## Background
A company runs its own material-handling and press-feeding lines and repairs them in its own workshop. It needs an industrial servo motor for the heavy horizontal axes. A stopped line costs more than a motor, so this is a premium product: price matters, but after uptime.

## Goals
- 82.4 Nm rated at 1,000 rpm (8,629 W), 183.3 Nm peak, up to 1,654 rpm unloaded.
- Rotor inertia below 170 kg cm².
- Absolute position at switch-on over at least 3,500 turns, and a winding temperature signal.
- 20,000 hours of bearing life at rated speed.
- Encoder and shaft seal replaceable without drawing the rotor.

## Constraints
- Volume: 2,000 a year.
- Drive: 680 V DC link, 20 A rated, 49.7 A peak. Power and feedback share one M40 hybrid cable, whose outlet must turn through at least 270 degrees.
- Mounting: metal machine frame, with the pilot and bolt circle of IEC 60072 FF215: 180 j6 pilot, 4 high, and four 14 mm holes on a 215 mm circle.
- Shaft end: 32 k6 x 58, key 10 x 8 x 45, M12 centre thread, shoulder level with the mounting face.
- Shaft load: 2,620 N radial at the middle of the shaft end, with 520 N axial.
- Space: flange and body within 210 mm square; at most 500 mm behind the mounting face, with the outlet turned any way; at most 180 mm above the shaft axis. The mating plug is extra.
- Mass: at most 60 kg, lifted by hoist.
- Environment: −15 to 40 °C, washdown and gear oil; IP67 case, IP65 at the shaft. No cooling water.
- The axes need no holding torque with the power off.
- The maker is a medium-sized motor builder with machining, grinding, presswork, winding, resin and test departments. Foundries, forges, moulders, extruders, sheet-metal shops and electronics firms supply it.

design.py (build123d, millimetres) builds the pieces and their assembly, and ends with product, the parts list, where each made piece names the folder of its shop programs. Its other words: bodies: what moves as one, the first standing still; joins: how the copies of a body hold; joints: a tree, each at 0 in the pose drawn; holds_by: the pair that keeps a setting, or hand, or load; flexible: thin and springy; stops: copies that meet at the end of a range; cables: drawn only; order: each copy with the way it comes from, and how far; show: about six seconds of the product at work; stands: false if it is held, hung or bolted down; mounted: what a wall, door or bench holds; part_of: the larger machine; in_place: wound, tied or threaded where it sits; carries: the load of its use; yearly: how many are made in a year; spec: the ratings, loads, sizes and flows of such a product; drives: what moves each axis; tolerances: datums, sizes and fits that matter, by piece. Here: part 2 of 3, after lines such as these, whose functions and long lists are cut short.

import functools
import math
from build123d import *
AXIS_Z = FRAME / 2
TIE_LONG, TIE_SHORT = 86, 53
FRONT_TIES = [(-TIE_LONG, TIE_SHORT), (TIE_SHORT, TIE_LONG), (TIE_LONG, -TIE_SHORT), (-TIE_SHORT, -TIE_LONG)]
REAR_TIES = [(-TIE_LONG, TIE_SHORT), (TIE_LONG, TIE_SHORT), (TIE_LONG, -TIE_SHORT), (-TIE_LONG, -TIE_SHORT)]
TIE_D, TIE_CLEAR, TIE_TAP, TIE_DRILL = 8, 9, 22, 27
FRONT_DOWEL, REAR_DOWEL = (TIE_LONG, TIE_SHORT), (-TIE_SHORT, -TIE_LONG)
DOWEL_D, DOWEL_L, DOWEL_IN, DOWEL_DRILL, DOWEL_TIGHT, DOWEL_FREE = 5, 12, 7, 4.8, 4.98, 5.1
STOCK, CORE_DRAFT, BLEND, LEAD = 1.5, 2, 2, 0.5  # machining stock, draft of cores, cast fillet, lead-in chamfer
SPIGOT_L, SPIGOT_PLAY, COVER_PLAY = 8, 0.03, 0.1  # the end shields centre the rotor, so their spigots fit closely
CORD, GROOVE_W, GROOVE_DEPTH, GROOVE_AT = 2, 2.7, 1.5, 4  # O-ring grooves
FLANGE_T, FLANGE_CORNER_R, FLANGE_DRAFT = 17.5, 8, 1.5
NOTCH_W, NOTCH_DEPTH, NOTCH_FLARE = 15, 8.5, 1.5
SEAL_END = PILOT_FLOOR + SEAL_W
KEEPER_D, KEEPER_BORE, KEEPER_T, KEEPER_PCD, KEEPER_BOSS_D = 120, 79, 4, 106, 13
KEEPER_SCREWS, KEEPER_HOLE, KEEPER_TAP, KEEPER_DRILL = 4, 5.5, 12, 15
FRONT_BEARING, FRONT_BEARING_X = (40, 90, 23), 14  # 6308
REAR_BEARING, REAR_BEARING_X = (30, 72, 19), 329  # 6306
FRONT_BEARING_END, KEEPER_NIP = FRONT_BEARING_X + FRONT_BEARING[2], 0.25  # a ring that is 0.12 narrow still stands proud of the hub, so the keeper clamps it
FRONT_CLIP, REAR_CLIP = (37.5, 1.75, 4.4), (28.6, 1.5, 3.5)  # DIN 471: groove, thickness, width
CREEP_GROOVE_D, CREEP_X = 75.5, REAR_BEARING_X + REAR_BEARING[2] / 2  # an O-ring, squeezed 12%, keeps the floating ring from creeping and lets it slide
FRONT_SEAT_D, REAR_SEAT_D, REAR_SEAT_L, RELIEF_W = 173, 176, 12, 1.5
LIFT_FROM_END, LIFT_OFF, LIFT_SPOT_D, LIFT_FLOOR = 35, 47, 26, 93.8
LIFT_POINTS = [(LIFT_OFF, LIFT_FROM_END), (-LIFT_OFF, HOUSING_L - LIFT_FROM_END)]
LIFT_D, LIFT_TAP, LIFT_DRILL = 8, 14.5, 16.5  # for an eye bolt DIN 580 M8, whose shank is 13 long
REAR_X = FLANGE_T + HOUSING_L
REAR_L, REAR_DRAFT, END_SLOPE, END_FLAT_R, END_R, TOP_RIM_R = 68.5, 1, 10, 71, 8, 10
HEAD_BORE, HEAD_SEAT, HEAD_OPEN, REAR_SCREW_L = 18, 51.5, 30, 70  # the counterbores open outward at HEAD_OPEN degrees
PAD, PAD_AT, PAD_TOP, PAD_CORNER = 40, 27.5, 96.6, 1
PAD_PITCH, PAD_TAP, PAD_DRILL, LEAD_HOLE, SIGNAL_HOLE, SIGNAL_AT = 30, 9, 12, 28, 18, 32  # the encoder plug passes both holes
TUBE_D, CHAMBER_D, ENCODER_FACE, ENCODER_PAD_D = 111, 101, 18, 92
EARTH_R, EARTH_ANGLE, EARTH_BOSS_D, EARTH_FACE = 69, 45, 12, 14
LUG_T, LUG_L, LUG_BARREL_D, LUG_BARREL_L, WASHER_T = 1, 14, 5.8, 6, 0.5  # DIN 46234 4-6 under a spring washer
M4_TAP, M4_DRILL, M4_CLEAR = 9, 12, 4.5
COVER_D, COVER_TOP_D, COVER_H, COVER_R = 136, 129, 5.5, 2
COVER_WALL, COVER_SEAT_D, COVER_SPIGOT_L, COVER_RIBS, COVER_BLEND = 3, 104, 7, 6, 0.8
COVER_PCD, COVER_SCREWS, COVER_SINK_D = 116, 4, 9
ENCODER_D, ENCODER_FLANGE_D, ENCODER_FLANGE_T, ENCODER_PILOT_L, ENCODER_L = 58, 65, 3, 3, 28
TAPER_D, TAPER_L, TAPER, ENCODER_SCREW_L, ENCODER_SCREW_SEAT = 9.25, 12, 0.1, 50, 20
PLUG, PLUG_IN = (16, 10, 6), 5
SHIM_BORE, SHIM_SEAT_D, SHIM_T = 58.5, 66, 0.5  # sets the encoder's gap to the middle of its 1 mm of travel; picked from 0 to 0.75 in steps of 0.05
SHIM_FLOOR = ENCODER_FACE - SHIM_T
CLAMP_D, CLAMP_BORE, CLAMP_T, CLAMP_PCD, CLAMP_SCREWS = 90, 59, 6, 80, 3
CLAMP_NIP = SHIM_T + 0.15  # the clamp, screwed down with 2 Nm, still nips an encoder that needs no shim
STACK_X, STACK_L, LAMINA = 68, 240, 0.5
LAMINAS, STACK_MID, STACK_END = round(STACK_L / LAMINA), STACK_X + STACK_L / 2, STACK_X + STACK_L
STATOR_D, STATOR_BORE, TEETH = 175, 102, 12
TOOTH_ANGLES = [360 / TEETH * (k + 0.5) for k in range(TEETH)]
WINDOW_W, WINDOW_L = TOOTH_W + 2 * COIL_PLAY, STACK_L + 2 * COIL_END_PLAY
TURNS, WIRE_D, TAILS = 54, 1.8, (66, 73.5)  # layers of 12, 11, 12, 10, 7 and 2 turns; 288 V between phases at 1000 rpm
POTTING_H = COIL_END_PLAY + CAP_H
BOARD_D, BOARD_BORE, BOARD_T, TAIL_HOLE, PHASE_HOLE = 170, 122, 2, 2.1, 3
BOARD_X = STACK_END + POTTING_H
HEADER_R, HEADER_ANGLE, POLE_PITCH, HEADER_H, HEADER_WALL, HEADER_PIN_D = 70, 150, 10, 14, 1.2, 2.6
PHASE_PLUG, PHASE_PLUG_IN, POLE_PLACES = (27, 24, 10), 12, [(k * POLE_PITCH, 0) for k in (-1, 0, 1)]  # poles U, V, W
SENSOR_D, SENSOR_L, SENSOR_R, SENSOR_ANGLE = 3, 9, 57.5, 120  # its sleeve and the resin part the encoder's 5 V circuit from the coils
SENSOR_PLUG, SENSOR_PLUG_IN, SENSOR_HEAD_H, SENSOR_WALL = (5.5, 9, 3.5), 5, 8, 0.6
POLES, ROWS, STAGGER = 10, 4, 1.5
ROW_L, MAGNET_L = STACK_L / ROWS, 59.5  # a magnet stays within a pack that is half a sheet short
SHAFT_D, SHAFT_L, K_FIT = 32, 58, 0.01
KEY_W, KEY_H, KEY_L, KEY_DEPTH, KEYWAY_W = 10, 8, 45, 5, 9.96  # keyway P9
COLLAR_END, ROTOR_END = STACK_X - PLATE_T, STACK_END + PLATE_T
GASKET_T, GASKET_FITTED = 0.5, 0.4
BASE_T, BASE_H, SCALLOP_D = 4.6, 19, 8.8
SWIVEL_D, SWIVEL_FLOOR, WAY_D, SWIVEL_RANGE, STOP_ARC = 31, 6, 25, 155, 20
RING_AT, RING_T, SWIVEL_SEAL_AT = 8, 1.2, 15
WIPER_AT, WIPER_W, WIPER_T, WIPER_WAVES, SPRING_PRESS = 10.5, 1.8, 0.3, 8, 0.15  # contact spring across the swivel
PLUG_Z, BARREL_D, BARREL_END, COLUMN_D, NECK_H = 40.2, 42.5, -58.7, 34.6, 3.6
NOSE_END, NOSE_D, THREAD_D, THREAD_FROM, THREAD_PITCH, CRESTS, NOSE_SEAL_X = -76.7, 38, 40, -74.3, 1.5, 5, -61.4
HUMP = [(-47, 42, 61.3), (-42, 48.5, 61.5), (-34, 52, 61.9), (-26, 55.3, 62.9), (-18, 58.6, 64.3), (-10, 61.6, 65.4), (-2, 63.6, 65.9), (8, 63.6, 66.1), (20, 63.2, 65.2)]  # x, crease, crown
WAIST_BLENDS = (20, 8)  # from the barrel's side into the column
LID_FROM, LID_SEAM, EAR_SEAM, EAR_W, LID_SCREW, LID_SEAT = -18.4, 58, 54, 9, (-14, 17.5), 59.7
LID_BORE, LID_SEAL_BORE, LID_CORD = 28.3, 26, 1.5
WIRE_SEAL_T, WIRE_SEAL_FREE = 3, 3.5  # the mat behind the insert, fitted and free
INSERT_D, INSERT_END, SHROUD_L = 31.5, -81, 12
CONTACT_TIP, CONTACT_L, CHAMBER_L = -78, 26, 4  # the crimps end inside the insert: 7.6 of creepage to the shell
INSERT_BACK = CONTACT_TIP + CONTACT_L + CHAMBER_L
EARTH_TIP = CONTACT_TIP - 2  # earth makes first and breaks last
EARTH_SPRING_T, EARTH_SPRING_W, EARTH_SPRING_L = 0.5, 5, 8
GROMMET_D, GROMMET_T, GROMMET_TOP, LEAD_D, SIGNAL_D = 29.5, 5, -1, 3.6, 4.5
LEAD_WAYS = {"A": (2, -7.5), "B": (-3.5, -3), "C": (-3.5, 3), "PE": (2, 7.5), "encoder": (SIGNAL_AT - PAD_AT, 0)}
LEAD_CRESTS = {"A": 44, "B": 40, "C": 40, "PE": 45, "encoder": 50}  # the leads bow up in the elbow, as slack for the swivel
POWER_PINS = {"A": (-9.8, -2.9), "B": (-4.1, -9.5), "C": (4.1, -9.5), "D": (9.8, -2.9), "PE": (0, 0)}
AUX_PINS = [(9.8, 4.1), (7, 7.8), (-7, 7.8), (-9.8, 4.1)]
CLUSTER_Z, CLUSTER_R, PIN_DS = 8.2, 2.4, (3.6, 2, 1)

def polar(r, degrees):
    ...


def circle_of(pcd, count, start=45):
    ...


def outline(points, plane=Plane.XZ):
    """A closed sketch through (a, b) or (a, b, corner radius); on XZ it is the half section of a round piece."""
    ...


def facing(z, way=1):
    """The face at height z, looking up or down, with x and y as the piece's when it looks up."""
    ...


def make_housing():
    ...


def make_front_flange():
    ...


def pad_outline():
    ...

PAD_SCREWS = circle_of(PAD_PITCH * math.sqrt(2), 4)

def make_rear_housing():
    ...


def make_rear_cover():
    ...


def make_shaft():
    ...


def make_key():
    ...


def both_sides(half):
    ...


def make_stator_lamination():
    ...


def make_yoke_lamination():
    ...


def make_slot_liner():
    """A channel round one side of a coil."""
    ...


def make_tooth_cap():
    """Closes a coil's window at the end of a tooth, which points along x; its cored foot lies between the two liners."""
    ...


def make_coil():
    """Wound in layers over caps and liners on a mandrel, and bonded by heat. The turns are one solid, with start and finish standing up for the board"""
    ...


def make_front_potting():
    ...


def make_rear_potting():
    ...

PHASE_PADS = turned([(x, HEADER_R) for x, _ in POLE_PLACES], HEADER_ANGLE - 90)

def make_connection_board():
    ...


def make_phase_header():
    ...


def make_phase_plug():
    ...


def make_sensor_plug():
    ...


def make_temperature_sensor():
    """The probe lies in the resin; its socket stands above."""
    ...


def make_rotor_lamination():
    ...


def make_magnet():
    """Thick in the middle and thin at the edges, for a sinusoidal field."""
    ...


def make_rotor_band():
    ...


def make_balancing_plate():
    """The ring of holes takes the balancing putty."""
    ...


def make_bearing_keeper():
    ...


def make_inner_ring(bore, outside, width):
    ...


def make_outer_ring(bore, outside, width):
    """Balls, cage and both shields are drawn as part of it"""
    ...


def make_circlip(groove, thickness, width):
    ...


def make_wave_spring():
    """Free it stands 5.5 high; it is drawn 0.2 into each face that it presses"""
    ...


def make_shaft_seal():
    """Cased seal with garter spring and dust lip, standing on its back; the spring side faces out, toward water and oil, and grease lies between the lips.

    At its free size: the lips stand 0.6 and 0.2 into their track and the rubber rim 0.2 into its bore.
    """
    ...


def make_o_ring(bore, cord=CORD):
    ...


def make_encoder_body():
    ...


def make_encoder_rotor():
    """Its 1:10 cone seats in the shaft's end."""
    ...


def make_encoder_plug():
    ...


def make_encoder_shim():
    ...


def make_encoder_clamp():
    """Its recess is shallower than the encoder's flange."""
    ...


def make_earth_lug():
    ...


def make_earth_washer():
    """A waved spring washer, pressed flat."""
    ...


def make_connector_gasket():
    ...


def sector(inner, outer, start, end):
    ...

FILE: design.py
def make_connector_flange():
    r = SWIVEL_D / 2
    with BuildPart() as base:
        extrude(pad_outline(), BASE_T)
        with BuildSketch(Plane.XY.offset(BASE_T)):
            Circle(PAD / 2 - 0.1)
            with Locations(PAD_SCREWS):
                Circle(SCALLOP_D / 2, mode=Mode.SUBTRACT)
            with PolarLocations(PAD / 2, 2, 90):
                Rectangle(1.6, 2, mode=Mode.SUBTRACT)
        extrude(amount=BASE_H - BASE_T)
        revolve(outline([(0, 0), (WAY_D / 2, 0), (WAY_D / 2, SWIVEL_FLOOR), (r, SWIVEL_FLOOR), (r, RING_AT - 0.05), (r + 0.7, RING_AT - 0.05), (r + 0.7, RING_AT + RING_T + 0.05), (r, RING_AT + RING_T + 0.05),
                         (r, BASE_H - 1), (r + LEAD, BASE_H), (0, BASE_H)]), Axis.Z, mode=Mode.SUBTRACT)
        swing = SWIVEL_RANGE + STOP_ARC / 2
        extrude(Plane.XY.offset(SWIVEL_FLOOR) * sector(WAY_D / 2 - 1, r, 180 - swing, 180 + swing), 3, dir=(0, 0, -1), mode=Mode.SUBTRACT)
        with Locations(PAD_SCREWS):
            Hole(M4_CLEAR / 2)
    return base.part


def along_plug(points):
    """A half section (x, radius) about the plug's axis."""
    return outline(points, Plane((0, 0, PLUG_Z), (1, 0, 0), (0, -1, 0)))


PLUG_AXIS = Axis((0, 0, PLUG_Z), (1, 0, 0))


@functools.cache
def elbow_skin():
    """Barrel, hump and column of the connector as one solid, lid included."""
    r, column = BARREL_D / 2, COLUMN_D / 2
    with BuildSketch() as plan:
        add(outline(both_sides([(-4, column - 0.5), (-13.5, r + 0.2, WAIST_BLENDS[0]), (BARREL_END, r + 0.2)]), Plane.XY))
        Circle(column)
        fillet(plan.vertices().filter_by_position(Axis.X, -5, -3), WAIST_BLENDS[1])
    with BuildPart() as skin:
        for x, crease, top in HUMP:
            with BuildSketch(Plane.YZ.offset(x)):
                with BuildLine():
                    side = r - 0.05
                    Polyline((-side, crease), (-side, PLUG_Z), (side, PLUG_Z), (side, crease))
                    ThreePointArc((side, crease), (0, top), (-side, crease))
                make_face()
        loft()
        revolve(along_plug([(BARREL_END, 0), (BARREL_END, r - LEAD), (BARREL_END + LEAD, r), (0, r), (0, 0)]), PLUG_AXIS)
        with Locations((0, 0, BASE_H + NECK_H)):
            Cylinder(column + 1, PLUG_Z + 1 - BASE_H - NECK_H, align=(Align.CENTER, Align.CENTER, Align.MIN))
        extrude(plan.sketch, 2 * PLUG_Z, dir=(0, 0, 1), mode=Mode.INTERSECT)
        with BuildSketch(Plane.XY.offset(BASE_H + 0.1)):
            Circle(PAD / 2 - 0.2)
            with Locations((-6.5, 0)):
                Rectangle(PAD, PAD, align=(Align.MIN, Align.CENTER), mode=Mode.SUBTRACT)
        extrude(amount=PLUG_Z - BASE_H - 10)
        with BuildSketch(Plane.XY.offset(BASE_H + 0.1)):
            Circle(column - 0.6)
            with PolarLocations(column - 2.4, 2, 90):
                RectangleRounded(6, 7.5, 2)
        extrude(amount=NECK_H - 0.1)
        extrude(outline([(13, 46), (column - 1, 49.5), (19.7, 55.5), (19.7, 66.1, 1.5), (17, 66.1), (13, 64)]), 4.5, both=True)
    return skin.part


def lid_room():
    """What the lid takes of the elbow: the top, and an ear down each side."""
    with BuildPart() as room:
        with Locations((LID_FROM, 0, LID_SEAM)):
            Box(PAD, 2 * PAD, PAD, align=(Align.MIN, Align.CENTER, Align.MIN))
        with Locations([(LID_FROM, s * (LID_SCREW[1] + 2), EAR_SEAM) for s in (-1, 1)]):
            Box(EAR_W, 11, PAD, align=(Align.MIN, Align.CENTER, Align.MIN))
    return room.part


def elbow_room():
    """The way of the leads through the elbow."""
    seat = INSERT_BACK + WIRE_SEAL_T
    with BuildPart() as room:
        revolve(along_plug([(NOSE_END, 0), (NOSE_END, INSERT_D / 2), (seat, INSERT_D / 2), (seat, WAY_D / 2 + 1), (-4, WAY_D / 2 + 1), (-4, 0)]), PLUG_AXIS)
        Cylinder(WAY_D / 2, LID_SEAM + 3, align=(Align.CENTER, Align.CENTER, Align.MIN))
        with Locations((0, 0, BASE_H + 2 * NECK_H)):
            Cylinder(LID_BORE / 2, LID_SEAM + 3 - BASE_H - 2 * NECK_H, align=(Align.CENTER, Align.CENTER, Align.MIN))
    return room.part


LID_SCREWS = [(LID_SCREW[0], s * LID_SCREW[1]) for s in (-1, 1)]


def make_connector_elbow():
    """M40 coupling thread, interrupted at the sides for the quick lock."""
    r, nose, spigot_r, floor = THREAD_D / 2, NOSE_D / 2, SWIVEL_D / 2 - 0.05, SWIVEL_D / 2 - GROOVE_DEPTH
    crests = [(THREAD_FROM + THREAD_PITCH * (k + f), y) for k in range(CRESTS) for f, y in ((0, nose), (0.4, r), (0.55, r), (0.9, nose))]
    grooves = [(RING_AT, RING_AT + RING_T), (WIPER_AT - 0.1, WIPER_AT + WIPER_W + 0.1), (SWIVEL_SEAL_AT - GROOVE_W / 2, SWIVEL_SEAL_AT + GROOVE_W / 2)]
    with BuildPart() as elbow:
        revolve(along_plug([(NOSE_END, 0), (NOSE_END, nose - LEAD), (NOSE_END + LEAD, nose), *crests, (NOSE_SEAL_X - 3, nose), (NOSE_SEAL_X - 2.5, r - LEAD), (NOSE_SEAL_X - 1.6, r - LEAD), (NOSE_SEAL_X - 1.6, nose - 1.5),
                            (NOSE_SEAL_X + 1.6, nose - 1.5), (NOSE_SEAL_X + 1.6, r), (BARREL_END, r), (BARREL_END, 0)]), PLUG_AXIS)
        with BuildSketch(Plane((NOSE_END, 0, PLUG_Z), (0, 1, 0), (1, 0, 0))):
            Rectangle(2 * THREAD_D, 7.5)
            Circle(nose + 0.05, mode=Mode.SUBTRACT)
        extrude(amount=NOSE_SEAL_X - 4 - NOSE_END, mode=Mode.SUBTRACT)
        add(elbow_skin())
        revolve(outline([(0, SWIVEL_FLOOR + 0.05), (spigot_r, SWIVEL_FLOOR + 0.05), *(p for low, high in grooves for p in ((spigot_r, low), (floor, low), (floor, high), (spigot_r, high))),
                         (spigot_r, BASE_H + 1), (0, BASE_H + 1)]), Axis.Z)
        extrude(Plane.XY.offset(SWIVEL_FLOOR + 1) * sector(WAY_D / 2 - 1, spigot_r - 0.2, 180 - STOP_ARC / 2, 180 + STOP_ARC / 2), 3.5, dir=(0, 0, -1))
        add(elbow_room(), mode=Mode.SUBTRACT)
        add(lid_room(), mode=Mode.SUBTRACT)
        with Locations((BARREL_END + 8, 0, PLUG_Z + BARREL_D / 2)):
            Hole(5.5, 0.9)
        with Locations(facing(EAR_SEAM)), Locations(LID_SCREWS):
            Hole(1.5, 8)
    return elbow.part


def make_connector_lid():
    with BuildPart() as lid:
        add(elbow_skin())
        add(lid_room(), mode=Mode.INTERSECT)
        add(elbow_room(), mode=Mode.SUBTRACT)
        r, floor = LID_BORE / 2 - 0.05, LID_SEAL_BORE / 2
        revolve(outline([(floor - 1.2, LID_SEAM + 4), (r + 1, LID_SEAM + 4), (r + 1, LID_SEAM), (floor, LID_SEAM), (floor, LID_SEAM - 2.2), (r, LID_SEAM - 2.2), (r, LID_SEAM - 3.2), (floor - 1.2, LID_SEAM - 3.2)]), Axis.Z)
        with Locations(facing(LID_SEAT + 10)), Locations(LID_SCREWS):
            CounterBoreHole(1.7, 4.2, 10, 20)
    return lid.part


SIGNAL_PINS = [(y, CLUSTER_Z + z) for y, z in circle_of(2 * CLUSTER_R, 6, 0)]
PINS = (list(POWER_PINS.values()), AUX_PINS, SIGNAL_PINS)


def across_plug(x):
    """A plane square to the plug's axis; it looks into the elbow."""
    return Plane((x, 0, PLUG_Z), (0, 1, 0), (1, 0, 0))


def earth_spring_web(play=0):
    with BuildSketch() as sketch:
        Circle(PIN_DS[0] - 0.2 + play)
        Rectangle(INSERT_D / 2 - 1, EARTH_SPRING_W + 2 * play, align=(Align.MIN, Align.CENTER))
    return across_plug(INSERT_BACK) * sketch.sketch


def make_connector_insert():
    r = INSERT_D / 2
    with BuildPart() as insert:
        revolve(along_plug([(INSERT_END + SHROUD_L, 0), (INSERT_END + SHROUD_L, r - 2), (INSERT_END, r - 2), (INSERT_END, r, 1), (INSERT_BACK, r), (INSERT_BACK, 0)]), PLUG_AXIS)
        with BuildSketch(across_plug(CONTACT_TIP)):
            with Locations((0, CLUSTER_Z)):
                Circle(CLUSTER_R + 2)
                Circle(CLUSTER_R + 1.3, mode=Mode.SUBTRACT)
        extrude(amount=SHROUD_L)
        with BuildSketch(across_plug(INSERT_END)):
            for places, d in zip(PINS, PIN_DS):
                with Locations(places):
                    Circle(d / 2)
        extrude(amount=INSERT_BACK - INSERT_END, mode=Mode.SUBTRACT)
        with Locations(across_plug(INSERT_BACK)):
            with Locations((0, CLUSTER_Z)):
                Hole(CLUSTER_R + 1, CHAMBER_L)
            with Locations((r, 0)):
                Box(4, EARTH_SPRING_W + 0.4, 2 * (EARTH_SPRING_L + 1), mode=Mode.SUBTRACT)
        extrude(earth_spring_web(0.2), -EARTH_SPRING_T, mode=Mode.SUBTRACT)
    return insert.part


def make_earth_spring():
    """Grips the earth contact and presses on the shell's bore, which earths elbow and lid; drawn a little into the bore."""
    crest = math.sqrt((INSERT_D / 2 + SPRING_PRESS) ** 2 - (EARTH_SPRING_W / 2) ** 2)
    back = [(INSERT_BACK, crest - 1), (INSERT_BACK - 0.7 * EARTH_SPRING_L, crest), (INSERT_BACK - EARTH_SPRING_L, crest - 0.8)]
    with BuildPart() as spring:
        extrude(earth_spring_web(), -EARTH_SPRING_T)
        extrude(outline([*back, *((x, y - EARTH_SPRING_T) for x, y in back[::-1])], Plane.XY.offset(PLUG_Z)), EARTH_SPRING_W / 2, both=True)
        with Locations(across_plug(INSERT_BACK)):
            Hole(PIN_DS[0] / 2 - 0.02)
    return spring.part


def make_swivel_spring():
    """A waved strip that bears on the elbow's groove and the flange's bore by turns, and carries earth and screen across the swivel; drawn a little into both."""
    middle, swing, steps = (SWIVEL_D - GROOVE_DEPTH) / 2, (GROOVE_DEPTH - WIPER_T) / 2 + SPRING_PRESS, 8 * WIPER_WAVES
    angles = [10 + 340 * k / steps for k in range(steps + 1)]
    sides = [[polar(middle + swing * math.cos(math.radians(WIPER_WAVES * a)) + s * WIPER_T / 2, a) for a in angles] for s in (-1, 1)]
    with BuildPart() as spring:
        with BuildSketch():
            with BuildLine():
                for side in sides:
                    Spline(side)
                for end in (0, -1):
                    Line(sides[0][end], sides[1][end])
            make_face()
        extrude(amount=WIPER_W, dir=(0, 0, 1))
    return spring.part


LEAD_PINS = {**POWER_PINS, "encoder": (0, CLUSTER_Z)}


def make_contact_seal():
    """The rubber mat behind the insert: its oversize in the shell closes it on the leads, and it is blind behind the free contacts."""
    with BuildPart() as seal:
        with BuildSketch(across_plug(INSERT_BACK)):
            Circle(INSERT_D / 2 + 0.5)
            for name in LEAD_WAYS:
                with Locations(LEAD_PINS[name]):
                    Circle(lead_size(name) / 2, mode=Mode.SUBTRACT)
        extrude(amount=WIRE_SEAL_FREE)
    return seal.part


def lead_size(name):
    return SIGNAL_D if name == "encoder" else LEAD_D


def make_lead_grommet():
    """Grips the leads under the swivel, so that only their length in the elbow twists."""
    with BuildPart() as grommet:
        with BuildSketch():
            Circle(GROMMET_D / 2)
            for name, place in LEAD_WAYS.items():
                with Locations(place):
                    Circle(lead_size(name) / 2, mode=Mode.SUBTRACT)
        extrude(amount=GROMMET_T)
    return grommet.part


def make_contact(d, length=CONTACT_L):
    with BuildPart() as pin:
        revolve(outline([(0, 0), (d / 2, 0, 0.4 * d), (d / 2, length), (0, length)]), Axis.Z)
    return pin.part


def make_swivel_ring():
    """A split ring that springs out into the flange's groove."""
    with BuildPart() as ring:
        extrude(sector(SWIVEL_D / 2 - 0.8, SWIVEL_D / 2 + 0.6, 10, 350), RING_T, dir=(0, 0, 1))
    return ring.part


def make_screw(d, length, head_d, head_h, key, dome=0):
    """A socket screw, standing on the face that bears."""
    top = [(head_d / 2, head_h - dome), (head_d / 2 - 1.2 * dome, head_h, dome)] if dome else [(head_d / 2, head_h - d / 10), (head_d / 2 - d / 10, head_h)]
    with BuildPart() as screw:
        revolve(outline([(0, -length), (d / 2 - d / 10, -length), (d / 2, d / 10 - length), (d / 2, 0), (head_d / 2, 0), *top, (0, head_h)]), Axis.Z)
        with BuildSketch(Plane.XY.offset(head_h)):
            RegularPolygon(key / 2, 6, major_radius=False)
        extrude(amount=-0.55 * head_h, mode=Mode.SUBTRACT)
    return screw.part


def make_pan_screw(d, length, head_d, head_h):
    with BuildPart() as screw:
        revolve(outline([(0, -length), (0.39 * d, -length), (d / 2, 0.12 * d - length), (d / 2, 0), (head_d / 2, 0), (head_d / 2, head_h, 0.55 * head_h), (0, head_h)]), Axis.Z)
        with BuildSketch(Plane.XY.offset(head_h)):
            Rectangle(d, d / 4)
            Rectangle(d / 4, d)
        extrude(amount=-0.6 * head_h, mode=Mode.SUBTRACT)
    return screw.part


def make_cover_screw(d=4, length=12):
    r = 1.12 * d
    with BuildPart() as screw:
        revolve(outline([(0, -length), (0.4 * d, -length), (d / 2, 0.1 * d - length), (d / 2, d / 2 - r), (r, 0), (0, 0)]), Axis.Z)
        with BuildSketch():
            RegularPolygon(1.25, 6, major_radius=False)
        extrude(amount=-1.8, mode=Mode.SUBTRACT)
    return screw.part


def make_set_screw(d, length):
    with BuildPart() as screw:
        revolve(outline([(0, -length), (d / 2 - 0.6, -length), (d / 2, 0.6 - length), (d / 2, 0), (0, 0)]), Axis.Z)
        with BuildSketch():
            RegularPolygon(d / 4, 6, major_radius=False)
        extrude(amount=-0.4 * length, mode=Mode.SUBTRACT)
    return screw.part


def make_dowel():
    with BuildPart() as pin:
        Cylinder(DOWEL_D / 2, DOWEL_L, align=(Align.CENTER, Align.CENTER, Align.MIN))
        chamfer(pin.edges().filter_by(GeomType.CIRCLE), LEAD)
    return pin.part


def at(x, across=(0, 0), turn=0):
    return Location(Plane((x, across[0], AXIS_Z + across[1]), (0, 1, 0), (1, 0, 0))) * Rot(0, 0, turn)


FLIP = Rot(180, 0, 0)
ENCODER_X, COVER_X = REAR_X + ENCODER_FACE, REAR_X + REAR_L
SWIVEL = Vector(REAR_X + PAD_AT, 0, AXIS_Z + PAD_TOP + GASKET_FITTED)
ON_PAD = Pos(SWIVEL)
PER_ROW = LAMINAS // ROWS
ON_BOARD = at(BOARD_X + BOARD_T, polar(HEADER_R, HEADER_ANGLE), HEADER_ANGLE - 90)
IN_RESIN = at(BOARD_X, polar(SENSOR_R, SENSOR_ANGLE), SENSOR_ANGLE - 90)

if __name__ == "__main__":
    stator_lamination, yoke_lamination, rotor_lamination, magnet = make_stator_lamination(), make_yoke_lamination(), make_rotor_lamination(), make_magnet()
    liner, cap, coil, plate, dowel = make_slot_liner(), make_tooth_cap(), make_coil(), make_balancing_plate(), make_dowel()
    front_screw, rear_screw = make_screw(TIE_D, 25, 13, 8, 6), make_screw(TIE_D, REAR_SCREW_L, 13, 5, 5, dome=1.6)
    keeper_screw, clamp_screw, cover_screw = make_screw(5, 12, 8.5, 5, 4), make_screw(4, 14, 7, 4, 3), make_cover_screw()
    pad_screw, lid_screw, thread_plug = make_pan_screw(4, 12, 8, 3.1), make_pan_screw(3, 12, 5.6, 2.4), make_set_screw(LIFT_D, 8)
    power_pin, aux_pin, signal_pin = (make_contact(d) for d in PIN_DS)
    in_insert = lambda y, z, tip=CONTACT_TIP: ON_PAD * Pos(tip, y, PLUG_Z + z) * Rot(0, 90, 0)
    assembly = Compound(children=[
        at(FLANGE_T) * make_housing(),  # Housing-1
        at(0) * make_front_flange(),  # Front flange-1
        at(REAR_X) * make_rear_housing(),  # Rear housing-1
        at(COVER_X) * make_rear_cover(),  # Rear cover-1
        *[at(NOTCH_DEPTH, p) * FLIP * front_screw for p in FRONT_TIES],  # Front screw
        *[at(REAR_X + HEAD_SEAT, p) * rear_screw for p in REAR_TIES],  # Rear screw
        *[at(COVER_X + COVER_H, p) * cover_screw for p in circle_of(COVER_PCD, COVER_SCREWS)],  # Cover screw
        at(FLANGE_T + DOWEL_IN - DOWEL_L, FRONT_DOWEL) * dowel,  # Dowel-1
        at(REAR_X - DOWEL_IN, REAR_DOWEL) * dowel,  # Dowel-2
        *[Pos(FLANGE_T + x, y, AXIS_Z + LIFT_FLOOR) * thread_plug for y, x in LIFT_POINTS],  # Thread plug
        at(FLANGE_T + GROOVE_AT) * make_o_ring(FRONT_SEAT_D - 2 * GROOVE_DEPTH),  # Front O-ring-1
        at(REAR_X - GROOVE_AT) * make_o_ring(REAR_SEAT_D - 2 * GROOVE_DEPTH),  # Rear O-ring-1
        at(COVER_X - GROOVE_AT) * make_o_ring(COVER_SEAT_D - 2 * GROOVE_DEPTH),  # Cover O-ring-1
        *[at(STACK_X + k * LAMINA) * stator_lamination for k in range(LAMINAS)],  # Stator lamination
        *[at(STACK_X + k * LAMINA) * yoke_lamination for k in range(LAMINAS)],  # Yoke lamination
        *[at(STACK_MID, turn=a) * side * liner for a in TOOTH_ANGLES for side in (Rot(), FLIP)],  # Slot liner
        *[at(STACK_MID, turn=a) * end * Pos(0, 0, WINDOW_L / 2) * cap for a in TOOTH_ANGLES for end in (FLIP, Rot())],  # Tooth cap
        *[at(STACK_MID, turn=a) * coil for a in TOOTH_ANGLES],  # Coil
        at(STACK_X) * FLIP * make_front_potting(),  # Front potting-1
        at(STACK_END) * make_rear_potting(),  # Rear potting-1
        at(BOARD_X) * make_connection_board(),  # Connection board-1
        ON_BOARD * make_phase_header(),  # Phase header-1
        ON_BOARD * Pos(0, 0, HEADER_H - PHASE_PLUG_IN) * make_phase_plug(),  # Phase plug-1
        IN_RESIN * make_temperature_sensor(),  # Temperature sensor-1
        IN_RESIN * Pos(0, 0, SENSOR_HEAD_H - SENSOR_PLUG_IN) * make_sensor_plug(),  # Sensor plug-1
        at(0) * make_shaft(),  # Shaft-1
        at(-SHAFT_L / 2, (SHAFT_D / 2 - KEY_DEPTH, 0)) * make_key(),  # Key-1
        *[at(STACK_X + k * LAMINA, turn=k // PER_ROW * STAGGER) * rotor_lamination for k in range(LAMINAS)],  # Rotor lamination
        *[at(STACK_X + row * ROW_L + (ROW_L - MAGNET_L) / 2, turn=row * STAGGER + 360 * k / POLES) * magnet for row in range(ROWS) for k in range(POLES)],  # Magnet
        *[at(x) * plate for x in (COLLAR_END, STACK_END)],  # Balancing plate
        at(COLLAR_END + LEAD) * make_rotor_band(),  # Rotor band-1
        at(FRONT_BEARING_X) * make_inner_ring(*FRONT_BEARING),  # Front bearing inner ring-1
        at(FRONT_BEARING_X) * make_outer_ring(*FRONT_BEARING),  # Front bearing outer ring-1
        at(REAR_BEARING_X) * make_inner_ring(*REAR_BEARING),  # Rear bearing inner ring-1
        at(REAR_BEARING_X) * make_outer_ring(*REAR_BEARING),  # Rear bearing outer ring-1
        at(FRONT_BEARING_X - FRONT_CLIP[1]) * make_circlip(*FRONT_CLIP),  # Front circlip-1
        at(REAR_BEARING_X + REAR_BEARING[2]) * make_circlip(*REAR_CLIP),  # Rear circlip-1
        at(FRONT_BEARING_END) * make_bearing_keeper(),  # Bearing keeper-1
        *[at(FRONT_BEARING_END + KEEPER_T, p) * keeper_screw for p in circle_of(KEEPER_PCD, KEEPER_SCREWS)],  # Keeper screw
        at(REAR_BEARING_X + REAR_BEARING[2]) * make_wave_spring(),  # Wave spring-1
        at(CREEP_X) * make_o_ring(CREEP_GROOVE_D - 2 * CORD),  # Bearing O-ring-1
        at(SEAL_END) * FLIP * make_shaft_seal(),  # Shaft seal-1
        at(REAR_X + SHIM_FLOOR) * make_encoder_shim(),  # Encoder shim-1
        at(ENCODER_X) * make_encoder_body(),  # Encoder body-1
        at(ENCODER_X) * make_encoder_rotor(),  # Encoder rotor-1
        at(ENCODER_X + ENCODER_SCREW_SEAT) * make_screw(5, ENCODER_SCREW_L, 8.5, 5, 4),  # Encoder screw-1
        at(ENCODER_X + CLAMP_NIP) * make_encoder_clamp(),  # Encoder clamp-1
        *[at(ENCODER_X + CLAMP_NIP + CLAMP_T, p) * clamp_screw for p in circle_of(CLAMP_PCD, CLAMP_SCREWS, 30)],  # Clamp screw
        at(REAR_X + SIGNAL_AT, (0, ENCODER_D / 2 - PLUG_IN)) * Rot(-90, 0, 0) * make_encoder_plug(),  # Encoder plug-1
        at(REAR_X + EARTH_FACE, polar(EARTH_R, EARTH_ANGLE), EARTH_ANGLE + 90) * FLIP * make_earth_lug(),  # Earth lug-1
        at(REAR_X + EARTH_FACE - LUG_T, polar(EARTH_R, EARTH_ANGLE)) * FLIP * make_earth_washer(),  # Earth washer-1
        at(REAR_X + EARTH_FACE - LUG_T - WASHER_T, polar(EARTH_R, EARTH_ANGLE)) * FLIP * make_pan_screw(4, 8, 8, 3.1),  # Earth screw-1
        ON_PAD * Pos(0, 0, -GASKET_FITTED) * make_connector_gasket(),  # Connector gasket-1
        ON_PAD * Pos(0, 0, GROMMET_TOP - GROMMET_T) * make_lead_grommet(),  # Lead grommet-1

        ON_PAD * make_connector_flange(),  # Connector flange-1
        *[ON_PAD * Pos(*p, BASE_T) * pad_screw for p in PAD_SCREWS],  # Connector screw
        ON_PAD * make_connector_elbow(),  # Connector elbow-1
        ON_PAD * make_connector_lid(),  # Connector lid-1
        *[ON_PAD * Pos(*p, LID_SEAT) * lid_screw for p in LID_SCREWS],  # Lid screw
        ON_PAD * make_connector_insert(),  # Connector insert-1
        ON_PAD * make_contact_seal(),  # Contact seal-1
        ON_PAD * Pos(0, 0, LID_SEAM - 1.1) * make_o_ring(LID_SEAL_BORE, LID_CORD),  # Lid O-ring-1
        *[in_insert(*POWER_PINS[name]) * power_pin for name in "ABCD"],  # Power contact
        in_insert(*POWER_PINS["PE"], EARTH_TIP) * make_contact(PIN_DS[0], INSERT_BACK - EARTH_TIP),  # Earth contact-1
        ON_PAD * make_earth_spring(),  # Earth spring-1
        *[in_insert(*p) * aux_pin for p in AUX_PINS],  # Auxiliary contact
        *[in_insert(*p) * signal_pin for p in SIGNAL_PINS],  # Signal contact
        ON_PAD * Pos(NOSE_SEAL_X, 0, PLUG_Z) * Rot(0, 90, 0) * make_o_ring(NOSE_D - 3, 3),  # Coupling O-ring-1
        ON_PAD * Pos(0, 0, SWIVEL_SEAL_AT) * make_o_ring(SWIVEL_D - 2 * GROOVE_DEPTH),  # Swivel O-ring-1
        ON_PAD * Pos(0, 0, RING_AT) * make_swivel_ring(),  # Swivel ring-1
        ON_PAD * Pos(0, 0, WIPER_AT) * make_swivel_spring(),  # Swivel spring-1
    ])


def copies(name, count, first=1):
    return [f"{name}-{k}" for k in range(first, first + count)]


def put(names, way, travel):
    return {"put": [names] if isinstance(names, str) else names, "from": list(way), "travel": travel}


def stacked(names):
    return [{"put": names[:1]}, *(put(name, BACK, 2) for name in names[1:])]


def male(d, pitch, length, threaded):
    return [{"male": True, "d": d, "pitch": pitch, "from": [0, 0, threaded - length], "to": [0, 0, -length]}]


def in_elbow(x, y, z, way, body="elbow"):
    return [body, list(SWIVEL + Vector(x, y, z)), list(way)]


def in_motor(x, y, z, way):
    """A cable's point, x from the rear joint face and z from the shaft axis."""
    return ["frame", [REAR_X + x, y, AXIS_Z + z], list(way)]


def in_pocket(x, r, angle, back=0):
    """A cable's point in the rear housing's pocket, running on round the axis and by back toward the rear."""
    return in_motor(x, *polar(r, angle), (back, *polar(1, angle + 90)))


def down_the_elbow(name):
    """From the back of a contact, through the seal, over the bend, through the swivel and the grommet."""
    (x, y), z, radius, pin = LEAD_WAYS[name], LEAD_CRESTS[name], 3.5 * lead_size(name), LEAD_PINS[name]
    start = INSERT_BACK if name == "PE" else CONTACT_TIP + CONTACT_L
    return [*(in_elbow(along, pin[0], PLUG_Z + pin[1], BACK) for along in (start, INSERT_BACK + WIRE_SEAL_T)), in_elbow(x - radius, y, z, BACK), in_elbow(x, y, z - radius, DOWN),
            *(in_elbow(x, y, height, DOWN, "frame") for height in (GROMMET_TOP, GROMMET_TOP - GROMMET_T))]


def phase_lead(name, pad, r, loop, colour):
    """Runs round the pocket at radius r and loops back to x = loop: slack to pull the plug with the rear housing 40 off."""
    (x, y), bend = LEAD_WAYS[name], 3.4 * LEAD_D
    level = math.sqrt(r**2 - (y - bend) ** 2)
    plug = BOARD_X + BOARD_T + HEADER_H - PHASE_PLUG_IN + PHASE_PLUG[1] - REAR_X
    angle = math.degrees(math.atan2(pad[1], pad[0]) - bend / HEADER_R)
    return {"d": LEAD_D, "finish": colour, "through": [*down_the_elbow(name), in_motor(PAD_AT + x, y, level + bend, DOWN), in_motor(PAD_AT + x, y - bend, level, (0, -1, -0.1)),
                                                      in_pocket(loop, HEADER_R, angle), in_motor(loop - bend, *pad, FRONT), in_motor(plug, *pad, FRONT)]}


def wound_coil(k):
    """Caps and liners of one tooth are set on a mandrel, and the coil is wound over them."""
    return {"group": f"coil {k + 1}", "steps": [{"put": LINERS[2 * k:2 * k + 2]}, put(CAPS[2 * k], FRONT, 10), put(CAPS[2 * k + 1], BACK, 10), {"put": [COILS[k]], "in_place": "wound"}]}


def centring(d, z, size, position=0.025):
    """A round seat at height z of its piece that runs true to the others of its chucking."""
    return {"at": [d / 2, 0, z], "size": size, "position": position}


def sized(d, z, size):
    """A round seat at height z of its piece, with its band about the size as drawn."""
    return {"at": [0, d / 2, z], "size": size}


def spacing(d, z):
    """A face at height z of its piece, on the way from the front bearing to the encoder."""
    return {"at": [d / 2, 0, z], "place": 0.05}


def shield_fits(seat_d, face, way, bearing_seats):
    """An end shield stands on its joint face and on both lands of its spigot, which points along way."""
    lands = [centring(seat_d - SPIGOT_PLAY, face + way * z, "js7") for z in (SPIGOT_L - 2 * LEAD, 2 * LEAD)]
    return {"datums": [[*BESIDE_TIE, face], lands[0]["at"]], "features": [*lands, *bearing_seats]}


BESIDE_TIE = (TIE_LONG, TIE_SHORT - TIE_D)
FRONT, BACK, UP, DOWN = (-1, 0, 0), (1, 0, 0), (0, 0, 1), (0, 0, -1)
STATOR_STACK, YOKE_STACK, ROTOR_STACK = copies("Stator lamination", LAMINAS), copies("Yoke lamination", LAMINAS), copies("Rotor lamination", LAMINAS)
MAGNETS, COILS, LINERS, CAPS = copies("Magnet", ROWS * POLES), copies("Coil", TEETH), copies("Slot liner", 2 * TEETH), copies("Tooth cap", 2 * TEETH)
CONTACTS = copies("Power contact", len(POWER_PINS) - 1) + ["Earth contact-1"] + copies("Auxiliary contact", len(AUX_PINS)) + copies("Signal contact", len(SIGNAL_PINS))
LUG_MOUTH = Vector(polar(EARTH_R, EARTH_ANGLE)) + Vector(polar(LUG_L - 3, EARTH_ANGLE + 90))
IN_RELIEF = int(RELIEF_W / LAMINA)  # laminations that only their bonding varnish holds
PLUG_TOP = ENCODER_D / 2 - PLUG_IN + PLUG[1]
SENSOR_TOP = BOARD_X + SENSOR_HEAD_H - SENSOR_PLUG_IN + SENSOR_PLUG[1] - REAR_X
PAINT, PLATED = "#d3d5d4 paint", "chrome"
ENCODER = "inductive absolute multi-turn safety encoder 65 mm, 19 + 12 bit, 5 V 0.6 W, taper shaft 1:10"
BEARING_6308, BEARING_6306 = "ball bearing 6308-2Z C3, 40 x 90 x 23, high-temperature grease", "ball bearing 6306-2Z C3, 30 x 72 x 19, high-temperature grease"

product = {
    "name": "Permanent-magnet servo motor, 190 flange, 82.4 Nm",
    "yearly": 2000,
    "pieces": {
        "Housing": {"folder": "housing", "material": "aluminium 6063-T6", "finish": "#d3d5d4 anodised aluminium"},
        # Both end shields are heat treated to T6 before they are turned
        "Front flange": {"folder": "front_flange", "material": "aluminium A356", "finish": PAINT},
        "Rear housing": {"folder": "rear_housing", "material": "aluminium A356", "finish": PAINT},
        "Rear cover": {"folder": "rear_cover", "material": "aluminium A380", "finish": PAINT},
        "Shaft": {"folder": "shaft", "material": "steel C45", "finish": "steel"},
        "Stator lamination": {"folder": "stator_lamination", "material": "electrical steel M400-50A", "finish": "steel"},
        "Yoke lamination": {"folder": "yoke_lamination", "material": "electrical steel M400-50A", "finish": "steel"},
        "Rotor lamination": {"folder": "rotor_lamination", "material": "electrical steel M400-50A", "finish": "steel"},
        "Slot liner": {"folder": "slot_liner", "material": "PPSU", "finish": "#efe8d2 plastic"},
        "Tooth cap": {"folder": "tooth_cap", "material": "PPS-GF40", "finish": "black plastic"},
        "Connection board": {"folder": "connection_board", "material": "FR4", "finish": "green plastic"},
        "Balancing plate": {"folder": "balancing_plate", "material": "aluminium 6061-T6", "finish": "aluminium"},
        "Bearing keeper": {"folder": "bearing_keeper", "material": "mild steel S235", "finish": "zinc steel"},
        "Encoder clamp": {"folder": "encoder_clamp", "material": "aluminium 6061-T6", "finish": "aluminium"},
        "Connector gasket": {"folder": "connector_gasket", "material": "rubber FKM", "finish": "black rubber"},
        "Lead grommet": {"folder": "lead_grommet", "material": "silicone", "finish": "#b5482f rubber"},
        # Wire, resin and tape are bought by weight and worked in place; a magnet works grinds the magnets to drawing
        "Coil": {"bought": f"self-bonding enamelled copper winding wire {WIRE_D} mm, grade 2B, class 200, {TURNS} turns wound on caps and liners", "material": "copper", "finish": "copper", "grams": 690},
        "Front potting": {"bought": "epoxy potting resin, class H, 1 W/mK", "material": "epoxy resin", "finish": "#b9772a plastic", "grams": 270},
        "Rear potting": {"bought": "epoxy potting resin, class H, 1 W/mK, at the connection end", "material": "epoxy resin", "finish": "#b9772a plastic", "grams": 285},
        "Temperature sensor": {"bought": f"Pt1000 winding temperature sensor {SENSOR_D} x {SENSOR_L}, 200 C, reinforced insulation tested at 4 kV, with keyed 2-pole socket", "finish": "white plastic", "grams": 0.5},
        "Sensor plug": {"bought": "keyed latching plug, 2 poles, crimp, 150 C", "finish": "white plastic", "grams": 0.3},
        "Phase header": {"bought": "keyed PCB header, 3 poles, pitch 10, 1000 V 50 A, 150 C", "finish": "black plastic", "grams": 6},
        "Phase plug": {"bought": "keyed latching plug, 3 poles, pitch 10, crimp 4 mm2, 1000 V 50 A, 150 C", "finish": "black plastic", "grams": 12},
        "Magnet": {"bought": "NdFeB arc magnet N42UH, 27 x 5.7 x 59.5, nickel plated, 180 C", "finish": "nickel", "grams": 56},
        "Rotor band": {"bought": "resin-impregnated glass banding tape 0.25 x 20, class H, two layers", "material": "glass fibre tape", "finish": "#d9d2a6 plastic", "grams": 70},
        "Front bearing inner ring": {"bought": BEARING_6308, "finish": "steel", "grams": 170},
        "Front bearing outer ring": {"bought": BEARING_6308, "finish": "steel", "grams": 465},
        "Rear bearing inner ring": {"bought": BEARING_6306, "finish": "steel", "grams": 90},
        "Rear bearing outer ring": {"bought": BEARING_6306, "finish": "steel", "grams": 255},
        "Front circlip": {"bought": "circlip DIN 471 40 x 1.75", "material": "spring steel", "finish": "blackened steel", "flexible": True, "grams": 6},
        "Rear circlip": {"bought": "circlip DIN 471 30 x 1.5", "material": "spring steel", "finish": "blackened steel", "flexible": True, "grams": 3},
        "Wave spring": {"bought": "wave spring washer 71 x 62 x 0.7 for a 72 bearing bore, free height 5.5, 200 N at 3", "material": "spring steel", "finish": "blackened steel", "flexible": True, "grams": 5},
        "Shaft seal": {"bought": "radial shaft seal DIN 3760 AS 38 x 62 x 7 FKM, with dust lip and stainless spring, greased", "material": "rubber FKM", "finish": "#5a3523 rubber", "grams": 20},
        "Key": {"bought": "parallel key DIN 6885 A 10 x 8 x 45", "material": "steel C45", "finish": "steel", "grams": 27},
        "Encoder body": {"bought": ENCODER, "finish": "aluminium", "grams": 95},
        "Encoder rotor": {"bought": ENCODER, "finish": "steel", "grams": 45},
        "Encoder shim": {"bought": f"precision shim ring {SHIM_BORE} x {ENCODER_FLANGE_D} x {SHIM_T}, thickness picked at assembly", "material": "steel", "finish": "steel", "grams": 2.5},
        "Encoder plug": {"bought": "keyed PCB plug, 12 + 4 poles, for encoder and temperature sensor", "finish": "white plastic", "grams": 2},
        "Earth lug": {"bought": "ring terminal DIN 46234 4-6, tinned copper", "material": "copper", "finish": "tin", "grams": 1.5},
        # Flange, elbow, lid, their screws and rings are sold together as one receptacle; they are listed singly
        "Connector flange": {"bought": "swivel flange 40 x 40 for M40 receptacles, nickel-plated zinc", "material": "zinc", "finish": PLATED, "grams": 68},
        "Connector elbow": {"bought": "M40 angled hybrid receptacle shell, IP67, nickel-plated zinc", "material": "zinc", "finish": PLATED, "grams": 330,
                            "threads": [{"male": False, "d": 3, "pitch": 0.5, "from": [*p, EAR_SEAM], "to": [*p, EAR_SEAM - 8]} for p in LID_SCREWS]},
        "Connector lid": {"bought": "sealed lid for the M40 angled receptacle shell", "material": "zinc", "finish": PLATED, "grams": 45},
        "Connector insert": {"bought": "M40 hybrid contact insert, 5 + 4 + 6 poles, 850 V", "material": "PA6-GF30 V0", "finish": "black plastic", "grams": 26},
        "Contact seal": {"bought": "contact seal for the M40 hybrid insert", "material": "silicone", "finish": "#b5482f rubber", "grams": 2.5},
        "Power contact": {"bought": "M40 power connector pin 3.6 mm, crimp, 850 V 70 A", "material": "brass", "finish": "gold", "grams": 2.2},
        "Earth contact": {"bought": "M40 leading earth connector pin 3.6 mm, crimp, 70 A", "material": "brass", "finish": "gold", "grams": 2.7},
        "Earth spring": {"bought": "earthing spring clip for the M40 hybrid insert, tinned", "material": "phosphor bronze", "finish": "tin", "flexible": True, "grams": 0.6},
        "Swivel spring": {"bought": "wave contact spring ring for a 31 bore, 1.8 x 0.3, tinned", "material": "phosphor bronze", "finish": "tin", "flexible": True, "grams": 0.4},
        "Auxiliary contact": {"bought": "M40 auxiliary connector pin 2 mm, crimp, 20 A", "material": "brass", "finish": "gold", "grams": 0.7},
        "Signal contact": {"bought": "M40 signal connector pin 1 mm, crimp, 3 A", "material": "brass", "finish": "gold", "grams": 0.2},
        "Swivel ring": {"bought": "snap ring clip 31 x 1.2", "material": "spring steel", "finish": "steel", "flexible": True, "grams": 1.2},
        "Front O-ring": {"bought": "ORING 170x2", "material": "rubber FKM"},
        "Rear O-ring": {"bought": "ORING 173x2", "material": "rubber FKM"},
        "Bearing O-ring": {"bought": "ORING 71.5x2", "material": "rubber FKM"},
        "Cover O-ring": {"bought": "ORING 101x2", "material": "rubber FKM"},
        "Swivel O-ring": {"bought": "ORING 28x2", "material": "rubber FKM"},
        "Lid O-ring": {"bought": "ORING 26x1.5", "material": "rubber FKM"},
        "Coupling O-ring": {"bought": "ORING 35x3", "material": "rubber FKM"},
        "Front screw": {"bought": "ISO4762 M8x25", "finish": "zinc steel"},
        "Rear screw": {"bought": "low-head socket screw DIN 7984 M8x70, 8.8", "material": "steel", "finish": "zinc steel", "grams": 32, "threads": male(TIE_D, 1.25, REAR_SCREW_L, 22)},
        "Cover screw": {"bought": "ISO10642 M4x12", "finish": "zinc steel"},
        "Keeper screw": {"bought": "ISO4762 M5x12"},
        "Clamp screw": {"bought": "ISO4762 M4x14"},
        "Encoder screw": {"bought": "ISO4762 M5x50"},
        "Earth washer": {"bought": "DIN137 M4", "finish": "zinc steel"},
        "Earth screw": {"bought": "ISO7045 M4x8"},
        "Connector screw": {"bought": "ISO7045 M4x12"},
        "Lid screw": {"bought": "ISO7045 M3x12"},
        "Thread plug": {"bought": "ISO4026 M8x8", "finish": "zinc steel"},
        "Dowel": {"bought": "ISO2338 5x12"},
    },
    "bodies": {
        "frame": ["Housing-1"],
        "rotor": ["Shaft-1", "Key-1", *ROTOR_STACK, *MAGNETS, *copies("Balancing plate", 2), "Rotor band-1", "Front bearing inner ring-1", "Rear bearing inner ring-1",
                  "Front circlip-1", "Rear circlip-1", "Encoder rotor-1", "Encoder screw-1"],
        "elbow": ["Connector elbow-1", "Connector lid-1", *copies("Lid screw", 2), "Connector insert-1", *CONTACTS, "Contact seal-1", "Lid O-ring-1", "Coupling O-ring-1", "Swivel O-ring-1", "Swivel ring-1",
                  "Earth spring-1", "Swivel spring-1"],
    },
    "joins": [
        # Varnish bonds every lamination to the next; only those that no fit holds are listed
        *[[a, b, "glue"] for a, b in zip(YOKE_STACK[:IN_RELIEF], YOKE_STACK[1:])],
        *[[name, "Housing-1", "press"] for name in YOKE_STACK[IN_RELIEF:]],
        *[[name, "Shaft-1", "press"] for name in ROTOR_STACK],
        # The resin bonds liners, caps, coils and the whole stack to each other; one partner is listed for each
        *[[star, yoke, "glue"] for star, yoke in zip(STATOR_STACK, YOKE_STACK)],
        *[[name, COILS[k // 2], "glue"] for names in (LINERS, CAPS) for k, name in enumerate(names)],
        *[[name, "Rear potting-1", "glue"] for name in [*COILS, "Temperature sensor-1", "Connection board-1"]],
        *[[name, "Connection board-1", "solder"] for name in [*COILS, "Phase header-1"]],
        *[[name, "Housing-1", "glue"] for name in ("Front potting-1", "Rear potting-1")],
        # A magnet is glued to its whole pack, and the band to every magnet too
        *[[name, ROTOR_STACK[k // POLES * PER_ROW + PER_ROW // 2], "glue"] for k, name in enumerate(MAGNETS)],
        *[["Rotor band-1", name, "glue"] for name in copies("Balancing plate", 2)],
        *[[name, "Shaft-1", "press"] for name in [*copies("Balancing plate", 2), "Front bearing inner ring-1", "Rear bearing inner ring-1", "Key-1"]],
        ["Front bearing outer ring-1", "Front flange-1", "press"],
        *[[name, "Housing-1", "press"] for name in copies("Dowel", 2)],
        # Thread-locking compound, which lets go under a key
        ["Encoder screw-1", "Shaft-1", "glue"],
        *[[name, "Front flange-1", "glue"] for name in copies("Keeper screw", KEEPER_SCREWS)],
        *[[name, "Housing-1", "glue"] for name in [*copies("Front screw", len(FRONT_TIES)), *copies("Thread plug", len(LIFT_POINTS))]],
        *[[name, "Rear housing-1", "glue"] for name in [*copies("Clamp screw", CLAMP_SCREWS), *copies("Connector screw", len(PAD_SCREWS)), *copies("Cover screw", COVER_SCREWS)]],
        ["Shaft seal-1", "Front flange-1", "press"],
        ["Lead grommet-1", "Rear housing-1", "press"],
        ["Swivel ring-1", "Connector elbow-1", "snap"],
        ["Earth spring-1", "Earth contact-1", "press"],
        ["Swivel spring-1", "Connector elbow-1", "snap"],
        # Plugs, insert and contacts latch by catches of their own that aren't drawn
        ["Encoder plug-1", "Encoder body-1", "press"],
        ["Phase plug-1", "Phase header-1", "press"],
        ["Sensor plug-1", "Temperature sensor-1", "press"],
        ["Connector insert-1", "Connector elbow-1", "press"],
        *[[name, "Connector insert-1", "press"] for name in CONTACTS],
    ],
    "joints": [
        {"name": "shaft", "type": "hinge", "on": "frame", "moves": "rotor", "at": [FRONT_BEARING_X, 0, AXIS_Z], "axis": list(BACK)},
        {"name": "swivel", "type": "hinge", "on": "frame", "moves": "elbow", "at": list(SWIVEL + Vector(0, 0, SWIVEL_SEAL_AT)), "axis": list(UP), "range": [-SWIVEL_RANGE, SWIVEL_RANGE],
         "holds_by": ["Swivel O-ring-1", "Connector flange-1"]},
    ],
    "stops": [{"joint": "swivel", "at": s * SWIVEL_RANGE, "between": ["Connector elbow-1", "Connector flange-1"]} for s in (-1, 1)],
    # All twelve coils drive all forty magnets; one of each is named
    "drives": [{"joint": "shaft", "by": ["Coil-1", "Magnet-1"], "rated": 82.4, "peak": 183.3, "speed": 1654 * 6, "brake": False}],
    # Rails, both from the external drive through the M40 connector; the drive also holds the fuses and safe torque-off.
    #   Power: three phases from a 680 V link, 20 A rated, 49.7 A peak; contacts A, B, C, 4 mm2 leads, phase plug and header, connection board, 12 coils in star.
    #     A is U, B is V and C is W; in this sequence the shaft turns clockwise, seen from the drive end (IEC 60034-8).
    #   Encoder: 5 V, 0.12 A, with clock and data; the cluster of six, three shielded pairs, encoder plug.
    #   Earth: contact PE, 4 mm2 lead, ring lug on the rear housing, and on through the bare joint faces; the earth spring bonds elbow and lid, the swivel spring bridges the swivel.
    #   Pt1000: sensor plug, twin lead, encoder plug. No brake: its contacts stay free.
    "cables": [
        phase_lead("A", PHASE_PADS[0], 77, 47, "black rubber"),
        phase_lead("B", PHASE_PADS[1], 72, 41, "#7a4a22 rubber"),
        phase_lead("C", PHASE_PADS[2], 63, 33, "grey rubber"),
        {"d": LEAD_D, "finish": "#9cc22b rubber", "through": [*down_the_elbow("PE"), in_motor(PAD_AT - 6, 17, 72, (-0.6, 0.8, -0.4)),
                                                              *(in_motor(EARTH_FACE - LUG_BARREL_D / 2, LUG_MOUTH.X - out, LUG_MOUTH.Y + out, (0, 1, -1)) for out in (3, 0))]},
        {"d": SIGNAL_D, "finish": "#2f8f46 rubber", "through": [*down_the_elbow("encoder"), in_motor(SIGNAL_AT, 0, PLUG_TOP, DOWN)]},
        {"d": 1.6, "finish": "white rubber", "through": [in_motor(SENSOR_TOP, *polar(SENSOR_R, SENSOR_ANGLE), BACK), in_motor(PAD_AT - 12, *polar(60, SENSOR_ANGLE), BACK), in_motor(PAD_AT + 12, *polar(60, SENSOR_ANGLE), BACK),
                                                        in_motor(PAD_AT + 20, -20, 58, (0, 1, 0.5)), in_motor(PAD_AT + 11, -4.5, 63.5, FRONT),
                                                        in_motor(SIGNAL_AT, -4.5, 57, DOWN), in_motor(SIGNAL_AT, -4.5, PLUG_TOP, DOWN)]},
    ],
    # The harness is built into the rear shield on the bench: contacts are crimped first and loaded into the insert from behind, the leads are guided round the elbow
    # with its lid off, and their free ends get lug and plugs in the open pocket. It meets the stator only at two plugs.
    # A gauge in the shaft's cone picks the encoder's shim (the thinner of two), at 20 C and with the wave spring holding the shaft forward.
    # The housing is at 150 C when it takes the stator, with 0.28 of play. A fixture clocks stator and rotor packs
    "order": [
        *[wound_coil(k) for k in range(TEETH)],
        {"group": "yoke", "steps": stacked(YOKE_STACK)},
        {"group": "board", "steps": [{"put": ["Connection board-1"]}, put("Phase header-1", BACK, 10)]},
        {"group": "stator", "steps": [
            *stacked(STATOR_STACK), *[put(f"@coil {k + 1}", (0, *polar(1, a)), 35) for k, a in enumerate(TOOTH_ANGLES)], put("@yoke", FRONT, STACK_L + POTTING_H + 2), put("@board", BACK, 20)]},
        {"group": "front shield", "steps": [
            {"put": ["Front flange-1"]}, put(["Front bearing inner ring-1", "Front bearing outer ring-1"], BACK, 40), put("Bearing keeper-1", BACK, 20),
            put(copies("Keeper screw", KEEPER_SCREWS), BACK, 25), put("Front O-ring-1", BACK, 30)]},
        *[{"group": f"rotor pack {row + 1}", "steps": stacked(ROTOR_STACK[row * PER_ROW:(row + 1) * PER_ROW])} for row in range(ROWS)],
